Subject: Solar robot building kit, upright robot

Hello,

We sell science toys through two large toy chains, which review their shelves every year. A kit that comes back because it broke or would not run loses us the place. We want a solar powered building kit from which a child of eight or older builds any of twelve robots, at 200,000 kits a year. Please start with the upright one. It drives on wheels, swings two arms as it goes and carries the solar panel on its head. There is no battery.

The panel is one we already buy: 45 x 38 x 2.5 mm, 1.5 V, 0.17 W, and about 110 mA in full sun.

In full sun the robot should drive at 50 mm/s or more on a level floor, and it should still drive in half that light. Each arm should swing through at least 15°. The child must be able to turn the panel 80° to either side and tilt it from flat to 50°, and it must stay where it is put. The child should also be able to make the robot run backwards.

With the panel tilted about 45°, it should stand at least 140 mm tall. It may be 110 mm wide with the head straight, and weigh 150 g. It should not fall over on a 10° slope, whichever way it faces and however the head is set.

The child builds it without tools or soldering, and takes it apart and rebuilds it at least 30 times. It has to pass EN 71-1.

We have what any toy maker has: moulding, die casting, stamping, turning, wire and spring forming, cold heading, die cutting, printing and packing, a toolroom, and suppliers of motors, electronics, rubber and standard hardware.

Regards,
Product management

The designer's answer:

**What 110 mA has to do**

1. **Load.** I allow 137 g, or 1.34 N. With drag taken as an eighth of the weight, 34 mm wheels need 1.34 / 8 x 17 = 2.85 N·mm. The drag figure is an estimate.

2. **One motor.** A small 1.5 V solar motor (7 x 16 mm, 7,500 rpm) takes 70 mA at its rating. Two would ask for 140 mA and the panel gives 110, so one motor drives both wheels and arms.

3. **Ratio 230 to 1.** At 50 mm/s the wheels turn at 28 rpm, which allows at most 7,500 / 28 = 267 to 1. I use 4.4 x 4.6 x 4.6 in the gearbox, then 26/21 and 26/13 outside it, 230 in all. That gives 32.5 rpm and 58 mm/s. With 90% per mesh and 8% lost at the crown gear's pad, the wheels get 8.9 N·mm at 70 mA and 15.4 N·mm at 110 mA.

4. **A crown gear, not a worm.** On a level floor the motor needs about 33 mA, of which 15 mA is its idle current. Half sun gives 55 mA. A single-start worm replacing the first two steps would be about 30% efficient, against 75%. The need would rise to 15 + 18 x 75/30 = 60 mA, more than half sun gives.

**Standing tall on a small base**

5. **A gear frame under the body.** With wheels straight on the gearbox output, the robot would stand about 101 mm tall at the same head angle. So the body stands on a frame that puts the wheel axles 47.4 mm below its floor, and the height becomes 160 mm.

6. **Two kinds of gear carry the drive down.** Grey 26-tooth gears alternate with black 13-tooth pinions, all module 1, so every shaft step is 19.5 mm. Grey gears alone would need 26 mm steps and would lose the 2 to 1 reduction to the wheels. The motor's highest tooth load is about 1.6 N, at the crank shaft's pinion. That is 1.6 / (2.1 x 1 x 0.26) = 3 MPa at the tooth root, against some 40 MPa, so ABS serves.

7. **Four points on the floor.** Two 34 mm wheels drive at the rear. The smooth 28 mm flanges of two grey gears roll in front, so no separate front wheels are needed. The robot leans forward by asin(3/52) = 3.3°. Should one of the four hang free by a few tenths, the drive goes on, as both wheels share an axle.

   With one gear in front and 39 mm between axles, the robot would tip at about 10° at best, and under 8° with the head right forward. So the rails have feet that set each axle 6.5 mm further out, 52 mm apart, and a 9.6 mm spacer holds the front gears apart. The wheels' gear stays 19.5 mm from its pinion.

   By the pieces' volumes, with the head's weight put at the neck's lower hinge, the centre of gravity lies 72 mm up and midway between the axles. The 23 g head reaches at most 45 mm from that hinge, which shifts the centre by 23/137 x 45 = 7.6 mm. A 10° slope then needs 72 x tan 10° + 7.6 / cos 10° = 20.4 mm to every tipping line. Front and rear lines are 26 mm away. The side lines run from 11.8 mm out in front to 42 mm out at the rear and are (11.8 + 42) / 2 x 52/60 = 23 mm away.

**Fitting the motor and keeping it in mesh**

8. **The motor lies at 48°.** Its tail is 30 mm from the output axis. Laid level it would pass the rear wall, 22.5 mm away; upright it would come through the deck where the neck stands. The slant uses the rear top corner.

9. **The housings set the crown gear's depth.** Its rim runs between a pad and a keeper with 0.2 mm of float in all. The output gear's hub stays 0.6 mm away, so end play of the output shaft never reaches this mesh.

10. **Acetal on steel for the fast gears.** Crown and green gears run on 2 mm steel with 0.08 mm of play. The steel ends lie deep inside, which also keeps them from a child's fingers. Slow shafts turn in plain moulded holes.

**Swinging the arms within 110 mm**

11. **Cranks on the drive's way down.** Pins at 6 mm radius move 49 mm links, which rock the arms at 45 mm from the shoulder. At the two dead centres the arm stands 52.4° and 69.1° from the line between shoulder and crank, a swing of 16.7°. The cranks stand opposite each other.

12. **Layers.** Crank and arm share one layer, with the link outside them. The wheels pass below the links, and the width over the link pins is 96 mm. Wheels outside those pins would need 2 x (48 + 0.25 + 6.9) = 110 mm, the whole allowance.

**A head that stays aimed**

13. **Clicks, not friction.** A plain friction hinge in ABS loosens as the plastic creeps. Here the neck's cheeks are leaf springs whose ridges drop into notches every 22.5°, and they are almost unloaded at rest. An aim half a step off loses 1 - cos 11.25° = 2% of the light. At an estimated 7 N per cheek, a hinge holds 2 x 7 x tan 30° x 2.7 = 22 N·mm before friction. The head asks at most 0.23 N x 45 mm = 10 N·mm.

14. **The swivel is a sprung split peg** in the deck. A lug ends it at 90° each way, while the motor leads are still slack.

15. **Reversing.** Each motor lead ends in a ring held beside a coil spring at the back of the head. The spring presses with about 2.1 N (0.74 N/mm x 2.8 mm). Swapping the rings reverses the robot, with no switch.

**Joints for thirty rebuilds**

16. **Two grips.** Pins that come out again have four broad round ribs, 0.06 mm tight in a 4.0 mm socket, which spring back. Most joints made once have fine ribs, 0.2 mm tight, which crush and so forgive mould tolerance. Gears sit on 5.3 mm hexagon rods between sleeves that click into grooves.

**Making**

- At 200,000 kits a year all plastic pieces are injection moulded: ABS for body, frame, arms, neck and head, acetal for the gearbox gears and output sleeve.
- Housings part at the inner face of the side wall. Rods and pins part along their axis, with gates clear of the journals.
- Acetal gears have pin gates away from their teeth; on the green and white gears the gate lies in a dimple, so its pip stays below the face.
- The head frame needs side cores for the ear holes and contact barrels.
- Output axle: cold headed steel with a square end and a collar, then knurled and plated.
- Contact springs are coiled; foam pads are die cut.
- Bought: motor, panel, ring terminals, 2 x 40 mm steel pin.

**Assembly**

1. These arrive ready: motor with pinion and terminals, output axle with white gear and sleeve, and panel with springs soldered on. Close the two neck halves round the neck seat and the head's link.
2. Into the right housing go the steel pin, output axle, green gear, crown gear and motor; then the output gear and neck.
3. Lay the leads in their 0.7 mm slot, which grips the 0.8 mm wire. Close the left housing and press on the two orange plates.
4. Press the body pins and shoulder pins into the body.
5. Load each shaft with its gears and sleeves, the front one also with the spacer between its gears, and peg the rails to the brackets. Close the two frame sides over the shafts and the tie rod, and add cranks and wheels.
6. Snap the frame on from below. Fit arms, links, link pins and rear posts.
7. Fit the eyes and the panel to the head base. Hook the head frame in at the brow, swing it down, and lock it with the ears. Add springs and caps.
8. Push on the head and click in the rings.

For service everything outside the gearbox pulls apart by hand, except the glued panel and joints with crushed ribs, which are meant to stay.

**Check against the brief**

| Target | Verdict |
|---|---|
| 50 mm/s in full sun | met by calculation, 58 mm/s |
| Drives in half sun | to be tested; 33 mA needed of 55 mA |
| Arm swing 15° | met, 16.7°; still just over 15° if all the play in the joints works against it |
| Panel turns 80° each way | met with the head raised, 90°; missed with it lying back. Open: the neck must hold the head clear of the body, or the buyer agree to raising it first |
| Panel tilts flat to 50° | 50° met, 64° with the neck on its third click; flat missed by 3° until the notches in the head's link are turned by the robot's lean |
| Stays where put | tilt met by calculation, 22 against 10 N·mm; the swivel's friction is to be tested, also after its bent prongs have crept; if it slips, the peg needs notches too |
| Runs backwards | met, by swapping the rings |
| 140 mm tall | met, 160 mm |
| 110 mm wide | met, 96 mm |
| 150 g | not shown yet; the estimate of 137 g is only 9% under. To be weighed, and walls thinned if it is over |
| Stands on a 10° slope | met by calculation, 23 mm to the nearest tipping line where 20.4 mm is needed; the centre of gravity is an estimate |
| No tools or soldering | none needed by design; whether a child of eight can push in and pull out every pin is to be tested |
| 30 rebuilds | to be tested |
| EN 71-1 | to be tested |
| Twelve robots | open; only the upright one is drawn |

**Weak spots**

- The gearbox meshes have contact ratios of only 1.2 to 1.3, so they depend on the moulded centres, whose tolerances are still to be added up.
- There is no clutch, so a child who forces the wheels loads the whole train. This stays open until a slipping clutch is added or the weakest tooth is shown to bear it.
- Neck and head tilt have no stops of their own; each ends where the head meets the body. They need stops, or a sum for the neck when a child pushes on.
- Shade stops the robot, as the brief has no battery.

design.py (build123d, millimetres) builds the pieces and their assembly, and ends with product, the parts list, where each made piece names the folder of its shop programs. Its other words: bodies: what moves as one, the first standing still; joins: how the copies of a body hold; joints: a tree, each at 0 in the pose drawn; after: joints that move first; holds_by: the pair that keeps a setting, or hand, or load; stops: copies that meet at the end of a range; loops: pins that close a linkage; couples: gears, screws, belts and cables; followers: pushed along until they touch; rolls: how it runs on the floor; cables: drawn only; order: each copy with the way it comes from, and how far; show: about six seconds of the product at work; along: threaded on before the wire is fixed; limbs: a latch, tab or flap that bends as part of its piece; yearly: how many are made in a year; spec: the ratings, loads, sizes and flows of such a product; turn: leaves its place by turning; drives: what moves each axis. Part 1 of 3:

FILE: design.py
"""Solar robot of a 12-in-1 kit: the upright build with notched wheels and two swinging arms."""
import math

from build123d import *


# The robot stands on its wheels. X runs across and Y backward; heights count from the bottom of the body.
# Pieces that lie across the robot are drawn with their x backward, y up and z along the shafts.

# The kit's pin system. What comes apart for each build grips by broad, round ribs that spring back; what goes together once, by fine ribs that are crushed.
HOLE = 4.0  # every socket
PIN = 3.95  # the plain part of a pin in a socket
PIVOT = 4.25  # an eye that turns on a pin of 4
JOURNAL = 3.8  # a rod end that turns in a socket
FIT = 0.06  # interference over the round ribs: about 45 N, and below yield; their steel is tuned to the sockets at the first shots
CRUSH = 0.2  # interference over the fine ribs, twice the tolerance of steel that is not tuned
ROUND_RIB, CRUSH_RIB, RIB_RAMP = (0.35, 1.5), (0.5, 0.7), 0.6  # a rib's height and foot, and its lead-in
RIB_TOP = {FIT: 0.02, CRUSH: 0.05}  # what comes off a rib's crest, so that it bears on a land
GRIP = 3.0  # the ribbed length of a pin
RELIEF, SLIP = 0.2, 0.1  # play between the ribs: of a round pin, and of a hexagon or a tab
TIGHT = 0.08  # interference on the knurled axle and round the motor
SNUG = 0.02  # the same on the plain gear pin, which lies shut in between two blind holes
PLAY = 0.25  # end play of what turns
LEAD = 0.4  # lead-in chamfer
LAND = 2.9  # the length of a socket that has no draft
HOLE_PITCH = 6.5
DRAFT = 1.0
DEEP_DRAFT = 0.6
PIN_HEAD = 5.6
BARB_BEND, BARB_BACK = 0.3, 30  # how far a split pin's prongs close to pass their hole, and the angle that lets them out again

# Body
BODY_X, BODY_Y, BODY_H = 24, 22.5, 50.5  # half width, half depth, height
SIDE_WALL, RIB = 2.0, 1.8
SEAM_Z = BODY_X - SIDE_WALL  # inner face of a side wall
RIM_DEPTH, RIM_WIDE = 1.7, 1.5
HORN = ((-5.5, 54), (-11, 54), (-13.5, BODY_H))
DIP_AT, DIP_R = (1, 57), 8
DECK_H = 38.3
RAMP_H = 44
FLOOR_SLOT = 4.5  # half width; the rims of the frame gears run in it
FLOOR_WINDOW = (24, 11.5)  # where the crank shaft's gear reaches in
CROWN_WINDOW = (11, 6)  # where the crown gear's rim reaches down
LOW_HOLE, MID_HOLE, SHOULDER_HOLE, TOP_HOLE = (18, 8.5), (8.5, 25), (16, 39.5), (12.5, 44.5)
SOCKET_DEPTH, SOCKET_BOSS, SOCKET_FLOOR, SOCKET_VENT, SHANK_L = 5.5, 7, 1.2, 2, 5.2
POST_D, POST_BORE, POST_FOOT = 5.7, 3.0, 8.4
DOWEL_POST, DOWEL_D, DOWEL_L = 4.4, 2.0, 3.5
TAB_X, TAB_T, TAB_W, TAB_ROOT, TAB_HS = 21.9, 1.7, 5.5, 1.6, (9, 43.5)
SADDLE_AT, CORNER_FILL = 2.5, 1.6  # the motor's first saddle, from the nose wall, and the plugs that fill two tight corners
WIRE_NOTCH = (3.5, 9)
PLATE_T, PLATE_WALL, PLATE_RIM, PLATE_CORNER = 3.5, 1.6, 1.3, 2.5
TOP_NOTCH = (14, 10)  # half widths at the mouth and at the deck
GEAR_NOTCH = (5.3, 4.1, 5.0)  # half widths and height
PLATE_SOCKET_X, PLATE_SOCKET_HS = 18, (19, 25)
NECK_SOCKET_H, NECK_SOCKET, NECK_BOSS, PLATE_BOSS_T = 24.5, 6.0, 10, 5
NECK_CHANNEL = (9.6, 6)  # under the deck, round the neck's peg

# Gearbox: 44/10 x 46/10 x 46/10 = 93 to 1
OUTPUT_AT = (0, 14)
FINE, COARSE = 0.5, 1.0  # modules
PRESSURE = 20
MOTOR_TEETH, CROWN_TEETH, PINION_TEETH, WHEEL_TEETH, OUTPUT_TEETH = 10, 44, 10, 46, 21
FINE_SHIFT, COARSE_SHIFT = 0.4, 0.3
BACKLASH = 0.18  # of a pair, in modules
GEAR_PIN_ANGLE, MESH_SET = 145, 0.05  # the pin stands this much nearer, as the teeth push the bearings' play open; the contact ratio is then 1.2
STEEL_D, GEAR_PIN_L = 2.0, 40
AXLE_Z = (-9.5, -3, 9.1, 9.9, 18)  # square end, its shoulder, the collar's two faces, knurled end
AXLE_SQUARE, AXLE_COLLAR = 1.4, 3.4
GEAR_BORE, GEAR_HUB = 2.08, 4.6
GATE_WELL, GATE_R = (2.6, 0.5), 5  # the dimple that keeps a gate's pip below a gear's face, and its radius on the gear
CROWN_RADII, CROWN_RIM = (10.55, 11.8), 12.7
CROWN_Z = (2.2, 3.35, 3.9, 5.3, 8.6)  # tooth tips, tooth roots, web, back, end of its pinion
# The housings alone set the crown's depth of mesh: its rim runs between a pad behind the motor's pinion and a keeper. On the pad the contact ratio is 1.3.
CROWN_GUIDE_R, CROWN_FLOAT = 12, (0.05, 0.15)  # where pad and keeper begin; the play to each
CROWN_HUB_Z, HUB_GAP = 2, 0.6  # the output shaft's end play never reaches the crown
GREEN_Z = (6, 8, 13.1)
WHITE_Z = (AXLE_Z[3], 12.1, 13)  # teeth, hub
OUTPUT_Z, OUTPUT_POCKET = (-11.3, -7.3), 2.2
BEARING_D, BEARING_Z, BEARING_PLAY, COLLAR_D, OUTPUT_END = 7.0, 19, 0.2, 8.6, 30.5
MOTOR_D, MOTOR_L, MOTOR_SHAFT, MOTOR_SHAFT_L, MOTOR_NOSE = 7, 16, 1.0, 5, 2.5
MOTOR_ANGLE, MOTOR_FACE = 48, 14  # its axis, and its front face from the output axis
MOTOR_PINION_Z, PINION_BORE = (1.7, 5.4), 0.97  # on the knurled end of the shaft, which is drawn plain
MOTOR_RPM, MOTOR_NM_PER_A, IDLE_A, RATED_A, PANEL_A, MESH_YIELD, PAD_YIELD = 7500, 0.0016, 0.015, 0.07, 0.11, 0.9, 0.92
LEAD_X, LEAD_ASIDE, LEAD_GRIP = 1.6, 0.1, 0.7  # where the leads leave the motor, and the slot that grips them

# Gear frame
FRAME_X, FRAME_T = 24.4, 6.6  # inner face and thickness of brackets and rails
FRAME_Y = 23
SHAFT_H = -9.5
GEAR_TEETH, IDLER_TEETH = 26, 13
SPACING = COARSE * (GEAR_TEETH + IDLER_TEETH) / 2
AXLE_Y = SPACING + HOLE_PITCH  # front and wheel axle, from the robot's middle: far enough apart for a slope of 10 degrees
AXLE_DROP = SPACING + math.sqrt(SPACING ** 2 - HOLE_PITCH ** 2)  # below the upper shafts; the wheels' gear keeps its distance from the idler
BRACKET_H = (-14.5, 0.8, 3, 12.5)  # bottom, lap, bar, fork tips
FORK_W, FORK_WEB, FORK_THROAT, FORK_PRONG, FORK_SLIT, FORK_ROOT = 10, 2.8, 3.4, 1.5, 1.1, 1.6  # prongs: 8 N and 1.1% strain each
LOBE_W, LOBE_H = 9, -20
LAP_PLAY = 0.04  # round a rail's key, edge and shoulder
RAIL_W, RAIL_END, RAIL_LAP = 13.5, 3.6, SHAFT_H - BRACKET_H[0] + LAP_PLAY
RAIL_KEY = (2.6, 2)  # width and height of the key that clocks a rail in its bracket
ROD_HOLE = 4.5  # a bracket's corner holes: the tie rod is tight in them, and the transfer shaft passes clear and runs in the rails alone
RAIL_Y = SPACING - HOLE_PITCH / 2
RAIL_POCKET = (2.7, 9, 4, 5)  # width, length, pitch, depth
ROD_FLATS, ROD_GROOVE, ROD_GROOVE_W, ROD_PITCH, ROD_PLAY = 5.3, 4.4, 1.0, 8.3, 0.2
TIP_FLATS, TIP_SEAT = 3.2, 0.15  # hexagon ends for cranks and wheels; the journal stops this deep in a crank's lead-in
SLEEVE_D, SLEEVE_L, SLEEVE_FLANGE, SLEEVE_FLANGE_T = 8.6, 10, 10.4, 1.1
SLEEVE_TONGUE, SLEEVE_SLIT = 2.6, (1.1, 7.5)  # the tongue between two slits: 3 N and 1.1% strain as its bead rides the rod
BEAD_H, BEAD_RAMP = 0.3, 40  # the bead clicks into a groove of the rod; a few newtons move it, and spur teeth give no thrust
GEAR_D, GEAR_Z = 28, (-3.5, -1, 1.9, 3.5)  # flange; hub end, teeth, flange, face
GEAR_RIM, GEAR_RING, GEAR_SLOTS = 20, (18.5, 20.5), (12, 14.5, 1.6)  # the groove in its face; four curved slots and the bridges between them
BEAD_Z = ROD_PITCH / 2 - GEAR_Z[3]
SPACER_L = 2 * (ROD_PITCH - GEAR_Z[3])  # between the two front gears
SIDE_GAP = 0.8  # beside the teeth of a mesh: twice the end play of two rods
IDLER_Z = (GEAR_Z[3] - ROD_PITCH, GEAR_Z[1] - SIDE_GAP - 1, GEAR_Z[1] - SIDE_GAP, GEAR_Z[2] - SIDE_GAP, GEAR_Z[3])  # left row, disc, right row, hub
IDLER_RECESS = 9.2  # takes a sleeve's end, so that it clicks into the same groove as beside a grey gear
CRANK_GEAR_X = -ROD_PITCH
WHEEL_D, WHEEL_LUGS, WHEEL_LUG = 34, 14, (4.4, 3.0)
DRUM_D, DRUM_WALL, WHEEL_HUB, WHEEL_HOLES_R = 26, 1.6, 8, 7.5
WHEEL_X = (28.2, 39.6, 42, 46.5)  # hub end, lugs, drum face
WHEEL_AXLE_X, CRANK_SHAFT_X = 41, 36.5
WHEEL_PILOT = 6  # the round journal goes this far into the hub and takes the bending

# Cranks and arms
LINK_T = 5.5
ARM_X = FRAME_X + FRAME_T + PLAY  # inner faces of cranks and arms
LINK_X = ARM_X + LINK_T + PLAY
CRANK_D, CRANK_R, CRANK_ANGLE = 20, 6, 108  # the left pin; the right one stands opposite
ARM_L, ARM_W, ARM_END, STEM_AT, STEM_L = 45, 8.4, 4.5, 10, 28
ARM_SLOT, STEM_SLOT, ARM_TAB = (14.5, 36), (5.5, 25), (42.5, 8, 2.2, 2.4)
LINK_L, LINK_W, KNEE_D, SHIN_W = 49, 7.6, 9, 6.6
LINK_BEND, LINK_THIRD, LINK_KNEE, LINK_ANKLE = (1.5, 7), (-1.5, 13), (-10.5, 29), (-5.5, 42.5)
FOOT_ANGLE, TOE_HOLE = 19, 14
FOOT = ((5, 4.3), (-18.5, 4.3), (-18.5, -3.7), (-9, -4), (-3, -7), (2, -7.5), (5.5, -2))
STUD_AT, STUD_L = (-14, -1), 5
LINK_PIN_HEAD, LINK_PIN_HEAD_L, LINK_JOURNAL = 5.8, 5.2, 4.6
LINK_PIN_WAIST = (4, 1.2, 4.2)  # across the head's two finger flats, and where they begin and end
LINK_EYE = LINK_JOURNAL + PLAY
SHOULDER_END, SHOULDER_SLIT = 43.5, (1.3, 9)

# Tail posts, pinned to the rear plate
POST_HEAD, POST_FLATS, POST_L = 8, 6.4, 50
POST_GROOVE = (2.8, 4.6)  # cored from behind

# Neck
NECK_H, NECK_L, NECK_LEAN = 44, 20, 80
SEAT_D, SEAT_H, SEAT_SLIT, SEAT_GRIP = 18, 1.9, 2.9, 0.08  # the prongs stay bent by SEAT_GRIP, which brakes the swivel
SEAT_LUG = (3, 4, 7.2, 0.9)  # width, inner and outer radius, depth: it ends the swivel a quarter turn to each side
LUG_TRACK, DECK_PAD = (7.6, 1.2), 2.4  # radius and depth of the lug's recess, and the deck's thickness there with the recess included
EYE_T, NECK_PIN = 2.4, 3.4
NECK_GAP = EYE_T / 2 + 0.1
NECK_BARREL, NECK_TOP, NECK_X, NECK_ARM_X = 7, 6.6, 9.3, 4.9
# Both neck hinges click. Each cheek is a leaf spring with two ridges, which sit in notches in the eye's faces: 7 N and 1% strain
# at a click, and next to none at rest, so nothing creeps. A hinge holds 40 N mm, or 22 without friction; the head asks at most 10.
CHEEK_T, NECK_BLOCK, NECK_PEG = 1.5, 4.8, 2.6  # the leaves, the block in the middle where the halves join, and its peg
CLICK, NOTCH_DEPTH, NOTCH_FLANK, RIDGE_PRELOAD = 22.5, 0.3, 30, 0.04
NOTCH_RADII, RIDGE_RADII = (2.1, 3.9), (2.3, 3.15)
TONGUE_AT, TONGUE_W, TONGUE_L = 14.5, 5, 5.5

# Head: drawn about the axis of its round belly, with y backward and z toward the panel
HEAD_PITCH = 45
HEAD_PIVOT = (20.6, -1.9)
HEAD_X, HEAD_TOP, HEAD_WALL = 24.5, 13, 1.6
BROW_Y, BROW_BOW, HEAD_REAR = -34.5, 1.5, 23
SKIRT = ((BROW_Y + 0.4, 9), (-17, 6), (-15, -2.5), (4, -2.5), (16, 1.5), (HEAD_REAR, 9))
BROW_RIBS, BROW_RIB_T, HOOK_L = (3.7, 14.6), 1.4, 2
PANEL, PANEL_Y, PANEL_GAP = (38, 45, 2.5), -5.5, 0.7
CELL, PANEL_PADS = (15.5, 39, 0.3), (13, 14)  # two fields of cells; solder pads on the back
PAD, PAD_YS = (14, 8, 1), (-22.5, 12.5)
BASE_X, BASE_TAIL_X, BASE_TOP, BASE_WALL = 22.7, 19.5, 10, 1.5
BASE_FRONT, BASE_REAR, BELLY_R, KNEE = -28.5, 19.5, 7.3, (17, -4.5)
CHEEK = ((-15.5, 8.5), (-13.5, -2))
GROOVE_X, GROOVE_Y, GROOVE_Z = 5.6, 4, 2  # room for the neck
BAND_DEPTH, BAND_FROM = 0.4, -122  # the groove runs on round the belly as a shallow band, from this angle
EYE_X, EYE_Z, EYE_D, EYE_Y, EYE_L, TROUGH_R = 9.7, 1, 13, -17, 7, 6.8
EAR_AT, EAR_D, EAR_T, EAR_DISH = (1.2, -1.2), 16.5, 4, 11
CONTACT_AT, CONTACT_D, CONTACT_X = (28, 10), 9.5, (11, 15.5, 21)  # inner boss, spring gap, outer ring
CAP_T, CAP_POST, CAP_POST_END = 4, 4.8, 17  # the post carries the spring, and stops short of the terminal
CONTACT_PIP, CONTACT_CORE = (4.2, 0.5), (2.4, 12.5)  # the low cone that a terminal's ring clicks on, and the hole that cores it
BARREL_CROWN, BARREL_SEAM = 0.2, (13.4, 0.25)  # draft on the barrels' ends; place and depth of the line round the inner one
PEG_HOLE_L, SKIRT_HOLE = 4, 4.6  # an ear's peg is stepped, so that its end passes the skirt unharmed
SPRING_D, SPRING_WIRE, SPRING_COILS, SPRING_FREE = 6.0, 0.5, 5, 8
TERMINAL_T, TERMINAL_RING, TERMINAL_L, TERMINAL_CRIMP, TERMINAL_ANGLE = 0.3, 6.6, 10, 1.8, 60
SPRING_L = CONTACT_X[2] - CONTACT_X[1] - TERMINAL_T
WIRE_D = 0.8

SIDES = (-1, 1)
UP = (Align.CENTER, Align.CENTER, Align.MIN)
DOWN = (Align.CENTER, Align.CENTER, Align.MAX)


def polar(r, angle, centre=(0, 0)):
    return centre[0] + r * math.cos(math.radians(angle)), centre[1] + r * math.sin(math.radians(angle))


def bearing(a, b):
    return math.degrees(math.atan2(b[1] - a[1], b[0] - a[0]))


def both(point):
    return [(-point[0], point[1]), point]


def level(z):
    return Plane.XY.offset(z)


def outline(points, plane=Plane.XY, radius=0):
    with BuildSketch(plane) as sketch:
        with BuildLine():
            Polyline(*points, close=True)
        make_face()
        if radius:
            fillet(sketch.vertices(), radius)
    return sketch.sketch


def symmetric(half):
    return [*half, *[(-x, y) for x, y in reversed(half)]]


def span(x0, x1, y0, y1):
    return [(x0, y0), (x1, y0), (x1, y1), (x0, y1)]


def discs(d, centres, z):
    with BuildSketch(level(z)) as sketch:
        with Locations(*centres):
            Circle(d / 2)
    return sketch.sketch


def hexagon(flats, z):
    with BuildSketch(level(z)) as sketch:
        RegularPolygon(flats / 2, 6, major_radius=False)
    return sketch.sketch


def slot(a, b, width, z):
    with BuildSketch(level(z)) as sketch:
        with Locations(((a[0] + b[0]) / 2, (a[1] + b[1]) / 2)):
            SlotCenterToCenter(math.dist(a, b), width, rotation=bearing(a, b))
    return sketch.sketch


def turned(profile):
    """A half section of (radius, z) points, to revolve about z."""
    return outline(profile, Plane.XZ)


def raise_to(sketch, height, lean=0.0, mode=Mode.ADD):
    """Extrudes a level sketch up or down; with an angle of draft it narrows on its way."""
    way = (0, 0, math.copysign(1, height))
    for face in sketch.faces():
        with BuildPart() as feature:
            extrude(face, abs(height), dir=way)
            if lean:
                draft(feature.faces().sort_by(Axis.Z)[1:-1], Plane(face.center(), z_dir=way), lean)
        add(feature.part, mode=mode)


def sockets(d, centres, z0, z1, far_lead=False, lead=LEAD):
    """Holes from z0 to z1: a lead-in, draft, and a straight land at the far end. With a lead-in at both ends they are straight."""
    way, r = math.copysign(1, z1 - z0), d / 2
    entry = 0 if far_lead else round(abs(z1 - z0) - lead - LAND, 3)
    mouth = r + slope(max(entry, 0), DEEP_DRAFT)
    near = [(mouth + lead, z0), (mouth, z0 + way * lead), *([(r, z1 - way * LAND)] if entry > 0 else [])]
    far = [(r, z1 - way * lead), (r + lead, z1)] if far_lead else [(r, z1)]
    with BuildPart() as pin:
        revolve(turned([(0, z0), *near, *far, (0, z1)]))
    with Locations(*centres):
        add(pin.part, mode=Mode.SUBTRACT)


def hex_bore(flats, z0, z1, lead=LEAD):
    """The room of such a hole for a hexagon rod of this size, which slides in it."""
    way = math.copysign(1, z1 - z0)
    entry = abs(z1 - z0) - lead - LAND
    mouth = flats + SLIP + 2 * slope(entry, DEEP_DRAFT)
    with BuildPart() as bore:
        raise_to(hexagon(mouth + 2 * lead, z0), way * lead, 45)
        raise_to(hexagon(mouth, z0 + way * lead), way * entry, DEEP_DRAFT)
        raise_to(hexagon(flats + SLIP, z1 - way * LAND), way * LAND)
    return bore.part


def hex_socket(flats, z0, z1, lead=LEAD):
    """A hexagon hole that grips the rod by three round ribs on its land."""
    add(hex_bore(flats, z0, z1, lead), mode=Mode.SUBTRACT)
    grip_ribs(round_bore(flats, (30, 150, 270), FIT), z1 - math.copysign(LAND, z1 - z0), z1, FIT)


def rib_section(fit, z):
    """A round rib or a fine one, with its crest on the origin, pointing to +x."""
    high, foot = CRUSH_RIB if fit == CRUSH else ROUND_RIB
    points = (-high, foot / 2), (0, 0), (-high, -foot / 2)
    with BuildSketch(level(z)) as sketch:
        with BuildLine():
            (Polyline if fit == CRUSH else ThreePointArc)(*points)
            Line(points[2], points[0])
        make_face()
    return sketch.sketch


def grip_ribs(edges, z0, z1, fit=CRUSH, ramp=RIB_RAMP):
    """Ribs from z0, where a ramp leads on to them, to z1. Each is given by the place of its crest and the way that it points."""
    way = math.copysign(1, z1 - z0)
    with BuildPart() as rib:
        raise_to(rib_section(fit, z0), z1 - z0)
        if ramp:
            split(bisect_by=Plane((0, 0, z0 + way * ramp), z_dir=(-ramp, 0, way * 0.3)))
    with Locations(*[Pos(*at) * Rot(0, 0, angle) for at, angle in edges]):
        add(rib.part)


def round_bore(shaft, angles, fit=CRUSH):
    return [(polar((shaft - fit) / 2, angle), angle + 180) for angle in angles]


def bore_ribs(shaft, angles, z0, z1):
    """Round ribs in a hole, topped to grip a round shaft of this size."""
    grip_ribs(round_bore(shaft - 2 * RIB_TOP[FIT], angles, FIT), z0, z1, FIT)
    raise_to(discs(shaft - FIT, [(0, 0)], z0), z1 - z0, mode=Mode.SUBTRACT)


def peg(hole, centres, root, tip, fit=CRUSH):
    """Ribbed pegs for holes of this size, from root to tip."""
    way, r, crest = math.copysign(1, tip - root), (hole - RELIEF) / 2, (hole + fit) / 2
    point = crest + RIB_TOP[fit]
    with BuildPart() as pin:
        grip_ribs([(polar(point, angle), angle) for angle in (0, 90, 180, 270)], tip, root, fit, 0)
        revolve(turned([(0, root), (crest, root), (crest, tip - way * 0.8), (r - 0.05, tip - way * 0.3), (0, tip - way * 0.3)]), mode=Mode.INTERSECT)
        revolve(turned([(0, root), (r, root), (r, tip - way * 0.3), (r - 0.3, tip), (0, tip)]))
    with Locations(*centres):
        add(pin.part)


def oval_barbs(profile):
    """Barbs for a pin that is slit across y: a round profile, set off to each side by the prongs' travel, so that the closed barbs are round and pass their hole."""
    with BuildPart() as barb:
        revolve(turned([(0, profile[0][1]), *profile, (0, profile[-1][1])]))
    with Locations((0, -BARB_BEND), (0, BARB_BEND)):
        add(barb.part)


def gate_well(face):
    """A dimple for the pin gate, in the flat underside of a gear."""
    raise_to(discs(GATE_WELL[0], [(GATE_R, 0)], face), GATE_WELL[1], 20, Mode.SUBTRACT)


def slope(length, lean=DRAFT):
    return length * math.tan(math.radians(lean))


def half_tooth(module, teeth, shift, r):
    """Half the angle of an involute tooth at radius r, in radians."""
    pressure = math.radians(PRESSURE)
    local = math.acos(min(module * teeth / 2 * math.cos(pressure) / r, 1))
    at_pitch = (math.pi / 2 + 2 * shift * math.tan(pressure) - BACKLASH / 2) / teeth
    return at_pitch + math.tan(pressure) - pressure - math.tan(local) + local


def tip_radius(module, teeth, shift):
    return module * (teeth / 2 + shift + (0.9 if teeth <= PINION_TEETH else 1))  # small pinions are topped, to keep a land


def spur(module, teeth, shift, z, turn=0):
    """Outline of an involute gear with one tooth on +x."""
    root, tip = module * (teeth / 2 + shift - 1.25), tip_radius(module, teeth, shift)
    start = max(root, module * teeth / 2 * math.cos(math.radians(PRESSURE)))
    radii = (root, (start + tip) / 2, tip) if start - root < 0.3 * module else (root, module * (teeth / 2 + shift), tip)
    flank = [(r, math.degrees(half_tooth(module, teeth, shift, r))) for r in radii]
    with BuildSketch(level(z)) as sketch:
        with BuildLine():
            for k in range(teeth):
                middle = turn + 360 * k / teeth
                rising = [polar(r, middle - a) for r, a in flank]
                falling = [polar(r, middle + a) for r, a in reversed(flank)]
                ThreePointArc(*rising)
                Line(rising[-1], falling[0])
                ThreePointArc(*falling)
                Line(falling[-1], polar(root, middle + 360 / teeth - flank[0][1]))
        make_face()
    return sketch.sketch


GEAR_PIN_AT = polar(FINE * (PINION_TEETH + WHEEL_TEETH) / 2 - MESH_SET, GEAR_PIN_ANGLE, OUTPUT_AT)


def by_motor(along, aside):
    """A point of the side view, along the motor's axis from the output axis and aside of it (up and forward)."""
    return polar(aside, MOTOR_ANGLE + 90, polar(along, MOTOR_ANGLE, OUTPUT_AT))


DOWELS = [(0.2 + DOWEL_POST / 2 - BODY_Y, DECK_H - 0.5 - DOWEL_POST / 2), by_motor(MOTOR_FACE + MOTOR_L + DOWEL_POST / 2, MOTOR_D / 2 - 0.2)]


# ---------------------------------------------------------------- body

def side_outline(z, inset=0.0):
    with BuildSketch(level(z)) as sketch:
        with BuildLine():
            Polyline((-BODY_Y, 0), (BODY_Y, 0), (BODY_Y, BODY_H), (HORN[0][0], BODY_H), *HORN, (-BODY_Y, BODY_H), close=True)
        make_face()
        with Locations(DIP_AT):
            Circle(DIP_R, mode=Mode.SUBTRACT)
        if inset:
            offset(amount=-inset, kind=Kind.INTERSECTION)
    return sketch.sketch


def housing(right):
    """Half of the gearbox, from the seam at z = 0 to its side wall. The right half has the dowels."""
    def rib(points, end=0.0):
        raise_to(outline(points, level(SEAM_Z)), end - SEAM_Z, DEEP_DRAFT)

    def boss(d, centres, end):
        raise_to(discs(d, centres, SEAM_Z), end - SEAM_Z, DEEP_DRAFT)

    can, nose, tail = MOTOR_D / 2 - 0.1, MOTOR_FACE + 0.2, MOTOR_FACE + MOTOR_L
    ramp_end = (RAMP_H - by_motor(0, can + RIB)[1]) / math.sin(math.radians(MOTOR_ANGLE))
    with BuildPart() as half:
        # side wall with its rim, horn and the dip that cradles the head
        raise_to(side_outline(SEAM_Z), SIDE_WALL)
        raise_to(side_outline(SEAM_Z), -RIM_DEPTH)
        raise_to(side_outline(SEAM_Z, RIM_WIDE), -RIM_DEPTH, mode=Mode.SUBTRACT)
        raise_to(outline(span(-BODY_Y, BODY_Y, 0, BODY_H - RIM_WIDE - 2), level(SEAM_Z)), -RIM_DEPTH, mode=Mode.SUBTRACT)
        chamfer(half.edges().filter_by(Axis.X).group_by(Axis.Y)[0].sort_by(Axis.Z)[-1], SIDE_WALL - 0.1)
        # floor, deck and the channel that steadies the neck
        rib(span(-BODY_Y, BODY_Y, 0, RIB), FLOOR_SLOT)
        rib(span(-BODY_Y, by_motor(tail - 1.5, can + RIB / 2)[0], DECK_H - RIB + 0.2, DECK_H + 0.2))
        wide, low = NECK_CHANNEL[0] / 2, DECK_H - NECK_CHANNEL[1]
        rib(symmetric([(wide, low), (wide, DECK_H - 1), (wide - 1.5, DECK_H - 1), (wide - 1.5, low + 1.6)]))
        # the recess under the neck seat, whose two end faces stop the seat's lug
        rib(span(-LUG_TRACK[0] - 1.2, wide, DECK_H - DECK_PAD, DECK_H - 1))
        with BuildSketch(Plane((0, DECK_H - LUG_TRACK[1], 0), x_dir=(0, slope(1), 1), z_dir=(0, 1, -slope(1)))):
            Circle(LUG_TRACK[0])
            with Locations(Pos(SEAT_LUG[2], SEAT_LUG[0] / 2) * Rot(0, 0, -DEEP_DRAFT)):
                Rectangle(2 * SEAT_D, SEAT_D, align=(Align.CENTER, Align.MIN), mode=Mode.SUBTRACT)
        extrude(amount=2 * LUG_TRACK[1], mode=Mode.SUBTRACT)
        # motor cradle; its upper wall runs on as the ramp behind the deck
        top = by_motor(ramp_end, can + RIB)
        under = by_motor((RAMP_H - RIB - by_motor(0, can)[1]) / math.sin(math.radians(MOTOR_ANGLE)), can)
        rib([by_motor(nose, can), under, (BODY_Y, RAMP_H - RIB), (BODY_Y, RAMP_H), top, by_motor(nose - 1.4, can + RIB),
             by_motor(nose - 1.4, -can - RIB), by_motor(tail - 2, -can - RIB), by_motor(tail - 2, -can), by_motor(nose, -can)])
        for at in (nose + SADDLE_AT, tail - 4.5):
            rib([by_motor(at, -can - 0.8), by_motor(at + 1.6, -can - 0.8), by_motor(at + 1.6, can + 0.8), by_motor(at, can + 0.8)])
        # tail wall: it keeps the motor in mesh, and its slot takes the pull off the leads
        rib([by_motor(tail - 0.1, -1.7), by_motor(tail + 1.7, -1.7), by_motor(tail + 1.7, 2.5), by_motor(tail - 0.1, 2.5)])
        raise_to(outline([by_motor(along, LEAD_ASIDE + way * LEAD_GRIP / 2) for along, way in ((tail - 1, -1), (tail + 3, -1), (tail + 3, 1), (tail - 1, 1))]), LEAD_X + 0.6, mode=Mode.SUBTRACT)
        bed = Plane((*by_motor(MOTOR_FACE, 0), 0), z_dir=(*polar(1, MOTOR_ANGLE), 0))
        with Locations(bed):
            Cylinder((MOTOR_D - TIGHT) / 2, MOTOR_L - 1, align=UP, mode=Mode.SUBTRACT)
            Cylinder(MOTOR_NOSE / 2 + 0.25, 4, mode=Mode.SUBTRACT)
        # posts and bosses
        boss(POST_D, both(LOW_HOLE), 0)
        boss(POST_FOOT, both(LOW_HOLE), BODY_X - SOCKET_DEPTH - 2)
        boss(DOWEL_POST, DOWELS, 0)
        boss(SOCKET_BOSS, both(MID_HOLE), BODY_X - SOCKET_DEPTH - SOCKET_FLOOR)
        boss(BEARING_D + 3, [OUTPUT_AT], BEARING_Z)
        boss(GEAR_HUB, [GEAR_PIN_AT], GREEN_Z[2] + PLAY)
        for a, b in zip(both(SHOULDER_HOLE), both(TOP_HOLE)):
            raise_to(slot(a, b, SOCKET_BOSS, SEAM_Z), BODY_X - SOCKET_DEPTH - SOCKET_FLOOR - SEAM_Z, DEEP_DRAFT)
        # two corners are filled, where the mould would need needles of steel: beside the rear middle socket, and under the upper rear tab
        boss(CORNER_FILL, [by_motor(nose + SADDLE_AT, can)], BODY_X - SOCKET_DEPTH - SOCKET_FLOOR)
        boss(CORNER_FILL, [(BODY_Y - TAB_ROOT, RAMP_H - RIB - 0.3)], TAB_X - TAB_T / 2)
        if right:
            # the pad that backs the crown gear's rim, right behind the motor's pinion; it stands on the floor of the rear middle socket
            rib([by_motor(CROWN_GUIDE_R, -1.2), by_motor(nose - 0.5, -1.2), by_motor(nose - 0.5, 1.2), by_motor(CROWN_GUIDE_R, 1.2)], CROWN_Z[3] + CROWN_FLOAT[0])
        # tabs for the orange plates
        for way in (-1, 1):
            for h in TAB_HS:
                tab = span(way * (BODY_Y - TAB_ROOT), way * (BODY_Y + PLATE_T), h - TAB_W / 2, h + TAB_W / 2)
                raise_to(outline(tab, level(TAB_X - TAB_T / 2), LEAD), TAB_T)
        # sockets, bearing and openings
        sockets(HOLE, [*both(LOW_HOLE), *both(MID_HOLE), *both(SHOULDER_HOLE), *both(TOP_HOLE)], BODY_X, BODY_X - SOCKET_DEPTH)
        raise_to(discs(SOCKET_VENT, both(TOP_HOLE), BODY_X - SOCKET_DEPTH), -SOCKET_FLOOR, 5, Mode.SUBTRACT)
        sockets(BEARING_D, [OUTPUT_AT], BEARING_Z, BODY_X)
        sockets(STEEL_D - SNUG if right else STEEL_D + 0.1, [GEAR_PIN_AT], GREEN_Z[2] + PLAY, GEAR_PIN_L / 2 + (0 if right else 0.3))
        with Locations(Plane((0, low - 1, 0), z_dir=(0, 1, 0))):
            Cylinder(NECK_SOCKET / 2, NECK_CHANNEL[1] + 2, align=UP, mode=Mode.SUBTRACT)
        raise_to(outline(span(BODY_Y - WIRE_NOTCH[0], BODY_Y + 1, RAMP_H - RIB - 0.2, RAMP_H + 1)), WIRE_NOTCH[1], DRAFT, Mode.SUBTRACT)
        if right:
            raise_to(discs(POST_BORE, both(LOW_HOLE), BODY_X - SOCKET_DEPTH), SOCKET_DEPTH + 1.5 - BODY_X, DEEP_DRAFT, Mode.SUBTRACT)
            peg(POST_BORE, both(LOW_HOLE), 0, 1 - DOWEL_L)
            peg(DOWEL_D, DOWELS, 0, 1 - DOWEL_L)
            raise_to(outline(span(-CROWN_WINDOW[0] / 2, CROWN_WINDOW[0] / 2, -1, RIB + 1)), CROWN_WINDOW[1], DRAFT, Mode.SUBTRACT)
        else:
            sockets(POST_BORE, both(LOW_HOLE), 0, DOWEL_L)
            raise_to(discs(POST_BORE, both(LOW_HOLE), DOWEL_L), BODY_X - SOCKET_DEPTH - 1.5 - DOWEL_L, DEEP_DRAFT, Mode.SUBTRACT)
            raise_to(discs(DOWEL_D, DOWELS, 0), DOWEL_L, mode=Mode.SUBTRACT)
            y, h = GEAR_PIN_AT
            rib(span(y - 6, y - 1.8, h - 1.1, h + 1.1), PLAY - GREEN_Z[0])  # keeps the green gear off the crown
            rib(span(-2, 2, OUTPUT_AT[1] + CROWN_GUIDE_R, OUTPUT_AT[1] + CROWN_GUIDE_R + RIB), CROWN_FLOAT[1] - CROWN_Z[2])  # the keeper in front of the crown's rim
            raise_to(outline(span(-FLOOR_WINDOW[0] / 2, FLOOR_WINDOW[0] / 2, -1, RIB + 1)), FLOOR_WINDOW[1], DRAFT, Mode.SUBTRACT)
            mirror(about=Plane.XY, mode=Mode.REPLACE)
    return half.part


def make_right_housing():
    return housing(True)


def make_left_housing():
    return housing(False)


def plate_outline(inset=0.0):
    with BuildSketch() as sketch:
        with BuildLine():
            Polyline(*symmetric([(GEAR_NOTCH[1], GEAR_NOTCH[2]), (GEAR_NOTCH[0], 0), (BODY_X - PLATE_CORNER, 0), (BODY_X, PLATE_CORNER), (BODY_X, BODY_H - 1),
                                 (BODY_X - 1, BODY_H), (TOP_NOTCH[0], BODY_H), (TOP_NOTCH[1], DECK_H)]), close=True)
        make_face()
        if inset:
            offset(amount=-inset, kind=Kind.INTERSECTION)
    return sketch.sketch


def make_orange_plate():
    """A shallow tray: its rim lies on z = 0 and its face at z = PLATE_T."""
    inner = PLATE_T - PLATE_WALL
    tabs = [(way * TAB_X, h) for way in (-1, 1) for h in TAB_HS]
    pins = [(way * PLATE_SOCKET_X, h) for way in (-1, 1) for h in PLATE_SOCKET_HS]
    with BuildPart() as plate:
        raise_to(plate_outline(), PLATE_T, DRAFT)
        chamfer(plate.edges().group_by(Axis.Z)[-1], 0.5)
        raise_to(plate_outline(PLATE_RIM), inner, mode=Mode.SUBTRACT)
        for x, h in tabs:
            raise_to(outline(span(x - math.copysign(TAB_T / 2 + 1.3, x), x + math.copysign(TAB_T / 2 + 0.4, x), h - TAB_W / 2 - 1.3, h + TAB_W / 2 + 1.3)), inner)
        raise_to(discs(NECK_BOSS, [(0, NECK_SOCKET_H)], inner), PLATE_T - PLATE_BOSS_T - inner, DRAFT)
        for a, b in (pins[:2], pins[2:]):
            raise_to(slot(a, b, SOCKET_BOSS, inner), PLATE_T - PLATE_BOSS_T - inner, DRAFT)
        raise_to(discs(NECK_BOSS - 1, [(0, NECK_SOCKET_H)], PLATE_T), -0.3, mode=Mode.SUBTRACT)
        sockets(NECK_SOCKET, [(0, NECK_SOCKET_H)], PLATE_T - 0.3, PLATE_T - PLATE_BOSS_T)
        sockets(HOLE, pins, PLATE_T, 0)
        raise_to(discs(HOLE / 2, pins, 0), PLATE_T - PLATE_BOSS_T, mode=Mode.SUBTRACT)
        with BuildSketch() as windows:
            with Locations(*tabs):
                Rectangle(TAB_T + SLIP, TAB_W + SLIP)
        extrude(windows.sketch, PLATE_T, mode=Mode.SUBTRACT)
        grip_ribs([((x, h + way * (TAB_W - CRUSH) / 2), -90 * way) for x, h in tabs for way in (-1, 1)], 0, LAND, ramp=0)
        with BuildSketch(level(PLATE_T)) as reliefs:  # room for a fingernail, open to the edge
            with Locations(*[(x + math.copysign(0.7, x), h) for x, h in tabs]):
                Rectangle(TAB_T + 3, TAB_W + 1)
        extrude(reliefs.sketch, LAND - PLATE_T, mode=Mode.SUBTRACT)
    return plate.part


def make_motor_can():
    with BuildPart() as can:
        Cylinder(MOTOR_D / 2, MOTOR_L, align=DOWN)
        fillet(can.edges().group_by(Axis.Z)[-1], 0.4)
        Cylinder(MOTOR_NOSE / 2, 0.5, align=UP)
        with Locations((0, 0, 0.5)):
            Cylinder(MOTOR_SHAFT / 2 + 0.03, MOTOR_L - 1.5, align=DOWN, mode=Mode.SUBTRACT)
    return can.part


def make_motor_shaft():
    with BuildPart() as shaft:
        with Locations((0, 0, MOTOR_SHAFT_L)):
            Cylinder(MOTOR_SHAFT / 2, MOTOR_SHAFT_L + MOTOR_L - 3, align=DOWN)
        chamfer(shaft.edges().group_by(Axis.Z)[-1], 0.1)
    return shaft.part


def make_motor_pinion():
    z0, z1 = MOTOR_PINION_Z
    with BuildPart() as pinion:
        raise_to(spur(FINE, MOTOR_TEETH, FINE_SHIFT, z0), z1 - z0)
        raise_to(discs(PINION_BORE, [(0, 0)], z0), z1 - z0, mode=Mode.SUBTRACT)
    return pinion.part


def crown_section(r):
    """A crown tooth cut at radius r: the rack tooth that rolls on the motor pinion there."""
    rolling = r * MOTOR_TEETH / CROWN_TEETH
    lean = math.tan(math.acos(FINE * MOTOR_TEETH / 2 * math.cos(math.radians(PRESSURE)) / rolling))
    half = math.pi * r / CROWN_TEETH - rolling * half_tooth(FINE, MOTOR_TEETH, FINE_SHIFT, rolling) - FINE * BACKLASH / 2
    tip, foot = CROWN_Z[0], CROWN_Z[1] + 0.05
    return outline(symmetric([(half + (z - rolling) * lean, z) for z in (tip, foot)]), Plane.YZ.offset(r))


def make_crown_gear():
    tip, root, web, back, end = CROWN_Z
    inner, outer = CROWN_RADII
    with BuildPart() as tooth:
        loft([crown_section(inner), crown_section(outer)])
    with BuildPart() as crown:
        revolve(turned([(0, CROWN_HUB_Z), (GEAR_HUB / 2, CROWN_HUB_Z), (GEAR_HUB / 2, web), (inner - 0.3, web), (inner - 0.1, root), (outer + 0.05, root), (outer + 0.1, web),
                        (CROWN_RIM, web), (CROWN_RIM, back), (0, back)]))
        with PolarLocations(0, CROWN_TEETH):
            add(tooth.part)
        raise_to(spur(FINE, PINION_TEETH, FINE_SHIFT, back), end - back)
        raise_to(discs(GEAR_BORE, [(0, 0)], CROWN_HUB_Z), end - CROWN_HUB_Z, mode=Mode.SUBTRACT)
    return crown.part


def make_green_gear():
    z0, z1, z2 = GREEN_Z
    with BuildPart() as gear:
        raise_to(spur(FINE, WHEEL_TEETH, -FINE_SHIFT, z0), z1 - z0)
        raise_to(spur(FINE, PINION_TEETH, FINE_SHIFT, z1), z2 - z1)
        raise_to(discs(GEAR_BORE, [(0, 0)], z0), z2 - z0, mode=Mode.SUBTRACT)
        gate_well(z0)
    return gear.part


def make_white_gear():
    """Pressed on the axle's knurl at the factory, up to the collar; the output sleeve follows, up to its hub."""
    z0, z1, z2 = WHITE_Z
    with BuildPart() as gear:
        raise_to(spur(FINE, WHEEL_TEETH, -FINE_SHIFT, z0), z1 - z0)
        raise_to(discs(GEAR_HUB + 1, [(0, 0)], z0), z2 - z0)
        sockets(STEEL_D - TIGHT, [(0, 0)], z0, z2, True, 0.2)
        gate_well(z0)
    return gear.part


def output_stub(start):
    """Half section of a collar from start to the housing, and of the journal that stands out beyond it."""
    stop = BEARING_Z - PLAY
    r = (BEARING_D - BEARING_PLAY) / 2 + slope(BODY_X - LAND - stop, DEEP_DRAFT)
    end = r - slope(OUTPUT_END - stop, DEEP_DRAFT)
    return [(COLLAR_D / 2, start), (COLLAR_D / 2 - slope(stop - start), stop), (r, stop), (end, OUTPUT_END - 0.3), (end - 0.3, OUTPUT_END), (0, OUTPUT_END)]


def make_output_sleeve():
    with BuildPart() as sleeve:
        revolve(turned([(0, WHITE_Z[2]), *output_stub(WHITE_Z[2])]))
        sockets(STEEL_D - TIGHT, [(0, 0)], WHITE_Z[2], AXLE_Z[4] + 0.5)
        hex_socket(TIP_FLATS, OUTPUT_END, OUTPUT_END - SOCKET_DEPTH)
        raise_to(discs(TIP_FLATS - 0.4, [(0, 0)], OUTPUT_END - SOCKET_DEPTH), AXLE_Z[4] + 0.5 + SOCKET_DEPTH - OUTPUT_END, DEEP_DRAFT, Mode.SUBTRACT)
    return sleeve.part


def square_end(flats, across_corners, z):
    with BuildSketch(level(z)) as sketch:
        Rectangle(flats, flats)
        Circle(across_corners / 2, mode=Mode.INTERSECT)
    return sketch.sketch


def make_output_gear():
    """Pushed on the axle's square end by hand, with about 35 N, until the step in its bore meets the axle's shoulder. Ribs grip the square and the round."""
    z0, z1 = OUTPUT_Z
    hub_end, step, floor, flats = CROWN_HUB_Z - HUB_GAP, AXLE_Z[1], AXLE_Z[0] - 0.5, (0, 90, 180, 270)
    with BuildPart() as gear:
        raise_to(spur(COARSE, OUTPUT_TEETH, COARSE_SHIFT, z0), z1 - z0)
        raise_to(discs(COARSE * OUTPUT_TEETH - 5, [(0, 0)], z1), -OUTPUT_POCKET, mode=Mode.SUBTRACT)
        raise_to(discs(GEAR_HUB + 0.4, [(0, 0)], z1 - OUTPUT_POCKET), hub_end - z1 + OUTPUT_POCKET, DRAFT)
        revolve(turned([(r, -z) for r, z in [(0, -z0), *output_stub(-z0)]]))
        sockets(STEEL_D + RELIEF, [(0, 0)], hub_end, step)
        bore_ribs(STEEL_D, flats, step + LAND, step)
        raise_to(square_end(AXLE_SQUARE + SLIP + 2 * slope(step - floor, DEEP_DRAFT), STEEL_D + RELIEF, step), floor - step, DEEP_DRAFT, Mode.SUBTRACT)
        grip_ribs(round_bore(AXLE_SQUARE, flats), floor + LAND, floor)
        hex_socket(TIP_FLATS, -OUTPUT_END, SOCKET_DEPTH - OUTPUT_END)
        raise_to(discs(TIP_FLATS - 0.4, [(0, 0)], SOCKET_DEPTH - OUTPUT_END), OUTPUT_END - SOCKET_DEPTH + floor, DEEP_DRAFT, Mode.SUBTRACT)
    return gear.part


def axle_profile():
    tip, _, collar, seat, end = AXLE_Z
    r, rim = STEEL_D / 2, AXLE_COLLAR / 2
    return [(0, tip), (r - 0.5, tip), (r, tip + 0.5), (r, collar), (rim - 0.2, collar), (rim, collar + 0.2), (rim, seat - 0.2), (rim - 0.2, seat), (r, seat), (r, end - 0.25), (r - 0.25, end), (0, end)]


def make_output_axle():
    """Square at one end, plain under the crown gear, and knurled beyond its collar; the knurl is drawn plain."""
    tip, shoulder = AXLE_Z[:2]
    with BuildPart() as axle:
        revolve(turned(axle_profile()))
        with BuildSketch(level(tip)):
            Circle(STEEL_D)
            Rectangle(AXLE_SQUARE, AXLE_SQUARE, mode=Mode.SUBTRACT)
        extrude(amount=shoulder - tip, mode=Mode.SUBTRACT)
    return axle.part


def make_gear_pin():
    with BuildPart() as pin:
        Cylinder(STEEL_D / 2, GEAR_PIN_L, align=UP)
        chamfer(pin.edges().filter_by(GeomType.CIRCLE), 0.2)
    return pin.part


# ---------------------------------------------------------------- gear frame

def make_bracket():
    """Its inner face is z = 0. The forks snap on the body pins, the laps take the rails."""
    bottom, lap, bar, top = BRACKET_H
    mid, fork_y, fork_h = FRAME_T / 2, *LOW_HOLE
    lap_y, key = RAIL_Y - RAIL_W / 2 - LAP_PLAY, RAIL_KEY[0] / 2 + LAP_PLAY
    upper = [(FRAME_Y, top), (FRAME_Y - FORK_W, top), (FRAME_Y - FORK_W, bar)]
    lobe = [(LOBE_W / 2, LOBE_H), (LOBE_W / 2, bottom)]
    with BuildPart() as bracket:
        raise_to(outline(symmetric([*lobe, (FRAME_Y, bottom), *upper]), level(mid), 0.8), -mid, DRAFT)
        raise_to(outline(symmetric([*lobe, (lap_y, bottom), (lap_y, lap), (FRAME_Y, lap), *upper]), level(mid), 0.8), mid, DRAFT)
        # cored from the inner face
        raise_to(outline(span(1.5 - lap_y, lap_y - 1.5, SHAFT_H + HOLE_PITCH - 1, bar - 1.6), radius=0.8), FRAME_T - RIB, DRAFT, Mode.SUBTRACT)
        for way in (-1, 1):
            raise_to(outline(span(way * 3.7, way * (lap_y - 1.5), bottom + 1.6, SHAFT_H + HOLE_PITCH - 2.5), radius=0.8), FRAME_T - RIB, DRAFT, Mode.SUBTRACT)
            y, room = way * fork_y, PIN_HEAD + 0.3
            for z, depth in ((0, mid - FORK_WEB / 2), (FRAME_T, FORK_WEB / 2 - mid)):
                raise_to(slot((y, fork_h), (y, top + 2), room, z), depth, mode=Mode.SUBTRACT)
            throat = [(FORK_THROAT / 2, fork_h), (FORK_THROAT / 2, fork_h + 1.6), (room / 2 - 0.4, top + 0.2)]
            raise_to(outline([(y + x, h) for x, h in symmetric(throat)]), FRAME_T, mode=Mode.SUBTRACT)
            raise_to(discs(HOLE, [(y, fork_h)], 0), FRAME_T, mode=Mode.SUBTRACT)
            # two slits free the prongs from the seat between them, which carries the body
            free, jaw = FORK_W / 2 - FORK_PRONG, fork_h - 0.2
            slits = symmetric([(free - FORK_SLIT, jaw - FORK_SLIT), (free - FORK_SLIT, FORK_ROOT), (free, FORK_ROOT), (free, jaw)])
            for depth in (-mid, mid):
                raise_to(outline([(y + x, h) for x, h in slits], level(mid + depth), 0.4), -depth, DEEP_DRAFT, Mode.SUBTRACT)
            raise_to(outline(span(way * RAIL_Y - key, way * RAIL_Y + key, bottom - 1, bottom + RAIL_KEY[1] + LAP_PLAY)), mid, mode=Mode.SUBTRACT)
        sockets(HOLE, [(0, SHAFT_H), (0, SHAFT_H - HOLE_PITCH)], 0, FRAME_T, True)
        sockets(HOLE, [*both((SPACING - HOLE_PITCH, SHAFT_H)), *both((SPACING, SHAFT_H + HOLE_PITCH))], 0, mid, True)
        sockets(ROD_HOLE, both((SPACING, SHAFT_H)), 0, mid, True, 0.2)
    return bracket.part


def make_rail():
    """Its upper holes lie on y = 0. It laps on the outer side at the top, where its key stands in the bracket, and on the inner side at the bottom, where a foot carries the axles further out."""
    mid, half, foot, instep = FRAME_T / 2, RAIL_W / 2, 1.5 * HOLE_PITCH + RAIL_END, RAIL_END - AXLE_DROP
    wide, long, pitch, depth = RAIL_POCKET
    with BuildPart() as rail:
        raise_to(outline(span(-half, half, RAIL_LAP - 2 * SPACING, RAIL_END), level(mid), 1), mid, DRAFT)
        raise_to(outline(symmetric([(foot, -2 * SPACING - RAIL_END), (foot, instep), (half, instep), (half, -RAIL_LAP)]), level(mid), 1), -mid, DRAFT)
        chamfer([*rail.edges().group_by(Axis.Z)[0], *rail.edges().group_by(Axis.Z)[-1]], LEAD)
        key = span(-RAIL_KEY[0] / 2, RAIL_KEY[0] / 2, -RAIL_LAP - 1, RAIL_KEY[1] - RAIL_LAP)
        raise_to(outline(key, level(mid)), LEAD - mid)
        raise_to(outline(key, level(LEAD)), -LEAD, 45)
        for x in (-pitch, 0, pitch):
            upper = -RAIL_LAP - 1.5
            raise_to(outline(span(x - wide / 2, x + wide / 2, upper - long, upper), radius=0.5), depth, DRAFT, Mode.SUBTRACT)
            lower = -2 * SPACING - upper
            raise_to(outline(span(x - wide / 2, x + wide / 2, lower, lower + long), level(FRAME_T), 0.5), -depth, DRAFT, Mode.SUBTRACT)
        sockets(HOLE, both((HOLE_PITCH / 2, 0)), FRAME_T, mid, True)
        sockets(HOLE, both((HOLE_PITCH / 2, -SPACING)), 0, FRAME_T, True)
        sockets(HOLE, [*both((HOLE_PITCH / 2, -2 * SPACING)), *both((1.5 * HOLE_PITCH, -AXLE_DROP))], 0, mid)
    return rail.part


def rod(shoulder, end, tip=None, fixed=False):
    """A grooved hexagon rod with round ends: ribbed for bracket and rail if it is fixed, and with hexagon tips beyond them if it carries cranks or wheels."""
    grooves = [(k + 0.5) * ROD_PITCH for k in range(3)]
    with BuildPart() as part:
        raise_to(hexagon(ROD_FLATS, 0), shoulder)
        for z in grooves:
            raise_to(discs(2 * ROD_FLATS, [(0, 0)], z - ROD_GROOVE_W / 2), ROD_GROOVE_W, mode=Mode.SUBTRACT)
        raise_to(discs(ROD_GROOVE, [(0, 0)], 0), shoulder - 1)
        if fixed:
            peg(ROD_HOLE, [(0, 0)], shoulder, shoulder + FRAME_T / 2, FIT)
            peg(HOLE, [(0, 0)], shoulder + FRAME_T / 2, end, FIT)
        else:
            raise_to(discs(JOURNAL, [(0, 0)], shoulder), end - shoulder)
            if tip:
                raise_to(hexagon(TIP_FLATS, end), tip - end)
            chamfer(part.edges().group_by(Axis.Z)[-1], LEAD)
        mirror(about=Plane.XY)
    return part.part


def make_tie_rod():
    return rod(FRAME_X, FRAME_X + FRAME_T, fixed=True)


def make_short_axle():
    return rod(FRAME_X - ROD_PLAY, FRAME_X + FRAME_T)


def make_crank_shaft():
    return rod(FRAME_X - ROD_PLAY, ARM_X + TIP_SEAT, CRANK_SHAFT_X)


def make_wheel_axle():
    return rod(FRAME_X - ROD_PLAY, WHEEL_X[0] + WHEEL_PILOT, WHEEL_AXLE_X)


def sleeve_bore():
    return hex_bore(ROD_FLATS, SLEEVE_L, 0)


def make_sleeve():
    """Its plain end, which bears on a gear, is z = 0. Two of them click into the rod's grooves and keep the gears between them in place."""
    neck, (slit, long) = SLEEVE_L - SLEEVE_FLANGE_T, SLEEVE_SLIT
    crest, ramp = ROD_FLATS / 2 - BEAD_H, 1 / math.tan(math.radians(BEAD_RAMP))
    bead = symmetric([(ROD_GROOVE_W / 2 - BEAD_H * ramp, crest), (ROD_GROOVE_W / 2 + SLIP * ramp, ROD_FLATS / 2 + SLIP)])
    with BuildPart() as sleeve:
        revolve(turned([(0, 0), (SLEEVE_D / 2 - slope(neck, DEEP_DRAFT), 0), (SLEEVE_D / 2, neck), (SLEEVE_FLANGE / 2, neck), (SLEEVE_FLANGE / 2, SLEEVE_L), (0, SLEEVE_L)]))
        add(sleeve_bore(), mode=Mode.SUBTRACT)
        raise_to(hexagon(ROD_FLATS + SLIP + 2 * BEAD_H, 0), BEAD_H, 45, Mode.SUBTRACT)
        extrude(outline([(y, BEAD_Z + z) for z, y in bead], Plane.YZ), SLEEVE_TONGUE / 2 - 0.1, both=True)
        for way in SIDES:
            raise_to(outline(span(way * SLEEVE_TONGUE / 2, way * (SLEEVE_TONGUE / 2 + slit), 0, SLEEVE_D)), long, DEEP_DRAFT, Mode.SUBTRACT)
    return sleeve.part

def make_spacer():
    """A plain tube that keeps the two front gears apart."""
    with BuildPart() as spacer:
        raise_to(discs(SLEEVE_D, [(0, 0)], 0), SPACER_L, DEEP_DRAFT)
        add(hex_bore(ROD_FLATS, 0, SPACER_L), mode=Mode.SUBTRACT)
    return spacer.part


def make_grey_gear():
    """Teeth on one side of a round flange, so that it also serves as a wheel."""
    hub, teeth, flange, face = GEAR_Z
    with BuildPart() as gear:
        raise_to(discs(GEAR_D, [(0, 0)], flange), face - flange)
        raise_to(spur(COARSE, GEAR_TEETH, -COARSE_SHIFT, flange), teeth - flange)
        raise_to(discs(GEAR_RIM, [(0, 0)], teeth), flange - teeth - 0.5, mode=Mode.SUBTRACT)
        raise_to(discs(SLEEVE_D + 0.2, [(0, 0)], flange), hub - flange, DRAFT)
        revolve(turned(span(GEAR_RING[0] / 2, GEAR_RING[1] / 2, face - 0.7, face)), mode=Mode.SUBTRACT)
        inner, outer, bridge = GEAR_SLOTS
        with BuildSketch(level(face)):
            Circle(outer / 2)
            Circle(inner / 2, mode=Mode.SUBTRACT)
            for turn in (45, 135):
                Rectangle(GEAR_D, bridge, rotation=turn, mode=Mode.SUBTRACT)
        extrude(amount=teeth - face, mode=Mode.SUBTRACT)
        add(hex_bore(ROD_FLATS, hub, face), mode=Mode.SUBTRACT)
    return gear.part


def make_black_pinion():
    """Two rows of teeth, half a pitch apart, on the two sides of a thin disc."""
    z0, z1, z2, z3, z4 = IDLER_Z
    with BuildPart() as pinion:
        raise_to(discs(2 * tip_radius(COARSE, IDLER_TEETH, COARSE_SHIFT) + 0.2, [(0, 0)], z1), z2 - z1)
        raise_to(spur(COARSE, IDLER_TEETH, COARSE_SHIFT, z1, 180 / IDLER_TEETH), z0 - z1, DEEP_DRAFT)
        raise_to(spur(COARSE, IDLER_TEETH, COARSE_SHIFT, z2), z3 - z2, DEEP_DRAFT)
        raise_to(discs(SLEEVE_D, [(0, 0)], z3), z4 - z3, DRAFT)
        raise_to(discs(IDLER_RECESS, [(0, 0)], z0), GEAR_Z[0] - z0, mode=Mode.SUBTRACT)
        add(hex_bore(ROD_FLATS, GEAR_Z[0], z4), mode=Mode.SUBTRACT)
    return pinion.part


def make_wheel():
    """A shallow drum, open toward the robot, with a ring of lugs; z is the distance from the robot's middle."""
    hub, lugs, lugs_end, face = WHEEL_X
    r, inner = DRUM_D / 2, face - DRUM_WALL
    holes = [polar(WHEEL_HOLES_R, 90 + 120 * k) for k in range(3)]
    with BuildPart() as wheel:
        with BuildSketch(level(lugs)):
            with PolarLocations(0, WHEEL_LUGS):
                Polygon((r - 1, -WHEEL_LUG[0] / 2), (WHEEL_D / 2 + 0.3, -WHEEL_LUG[1] / 2), (WHEEL_D / 2 + 0.3, WHEEL_LUG[1] / 2), (r - 1, WHEEL_LUG[0] / 2), align=None)
            Circle(r + 0.8)
            Circle(WHEEL_D / 2, mode=Mode.INTERSECT)
        extrude(amount=lugs_end - lugs)
        raise_to(discs(DRUM_D, [(0, 0)], lugs_end), face - lugs_end, DRAFT)
        fillet(wheel.edges().group_by(Axis.Z)[-1], 0.8)
        raise_to(discs(DRUM_D - 2 * DRUM_WALL, [(0, 0)], lugs), inner - lugs, DRAFT, Mode.SUBTRACT)
        raise_to(discs(WHEEL_HUB + 0.2, [(0, 0)], inner), hub - inner, DEEP_DRAFT)
        raise_to(discs(HOLE + 2.2, holes, inner), -2)
        sockets(HOLE, holes, face, inner - 2, True)
        raise_to(hexagon(JOURNAL + SLIP + 2 * slope(WHEEL_PILOT, DEEP_DRAFT), hub), WHEEL_PILOT, DEEP_DRAFT, Mode.SUBTRACT)
        hex_socket(TIP_FLATS, hub + WHEEL_PILOT, WHEEL_AXLE_X + 0.3, PLAY)
        sockets(TIP_FLATS, [(0, 0)], face, WHEEL_AXLE_X + 2)
    return wheel.part


def make_crank():
    with BuildPart() as crank:
        raise_to(discs(CRANK_D, [(0, 0)], 0), LINK_T, DRAFT)
        fillet(crank.edges().group_by(Axis.Z)[-1], 0.8)
        sockets(HOLE, [polar(CRANK_R, 90 * k) for k in range(4)], LINK_T, 0)
        raise_to(discs(3.2, [polar(CRANK_R + 0.6, 45 + 90 * k) for k in range(4)], 0), LINK_T - 1.6, DRAFT, Mode.SUBTRACT)  # cores
        hex_socket(TIP_FLATS, 0, LINK_T)
    return crank.part


# ---------------------------------------------------------------- arms and pins

def make_arm():
    """The T-link: it rocks about the origin, and the bent link is pinned at x = ARM_L."""
    w, mid = ARM_W / 2, LINK_T / 2
    shape = [(-ARM_END, w), (-ARM_END, -w), (STEM_AT - w, -w), (STEM_AT - w, -STEM_L), (STEM_AT + w, -STEM_L), (STEM_AT + w, -w), (ARM_L + ARM_END, -w), (ARM_L + ARM_END, w)]
    with BuildPart() as arm:
        with BuildSketch():
            add(outline(shape))
            fillet(vertices().filter_by(lambda v: abs(v.Y + w) < 0.1 and 0 < v.X < ARM_L), 3)
            fillet(vertices().filter_by(lambda v: not 0 < v.X < ARM_L or v.Y < 0.1 - STEM_L), 1)
        extrude(amount=mid, both=True)
        fillet([*arm.edges().group_by(Axis.Z)[0], *arm.edges().group_by(Axis.Z)[-1]], 0.5)
        at, long, high, thick = ARM_TAB
        raise_to(outline(span(at - long / 2, at + long / 2, -w - high, 1 - w), level(-thick / 2), 0.8), thick)
        for ends in (((ARM_SLOT[0] + PIVOT / 2, 0), (ARM_SLOT[1] - PIVOT / 2, 0)), ((STEM_AT, -STEM_SLOT[0] - PIVOT / 2), (STEM_AT, PIVOT / 2 - STEM_SLOT[1]))):
            raise_to(slot(*ends, PIVOT, -mid), LINK_T, mode=Mode.SUBTRACT)
            chamfer(arm.edges(Select.LAST).filter_by(lambda e: abs(e.center().Z) > mid - 0.01), LEAD)
        sockets(PIVOT, [(0, 0)], -mid, mid, True)
        sockets(HOLE, [(STEM_AT, 0), (ARM_L, 0)], -mid, mid, True)
    return arm.part


def on_foot(point):
    return polar(math.hypot(*point), bearing((0, 0), point) + FOOT_ANGLE, (0, LINK_L))
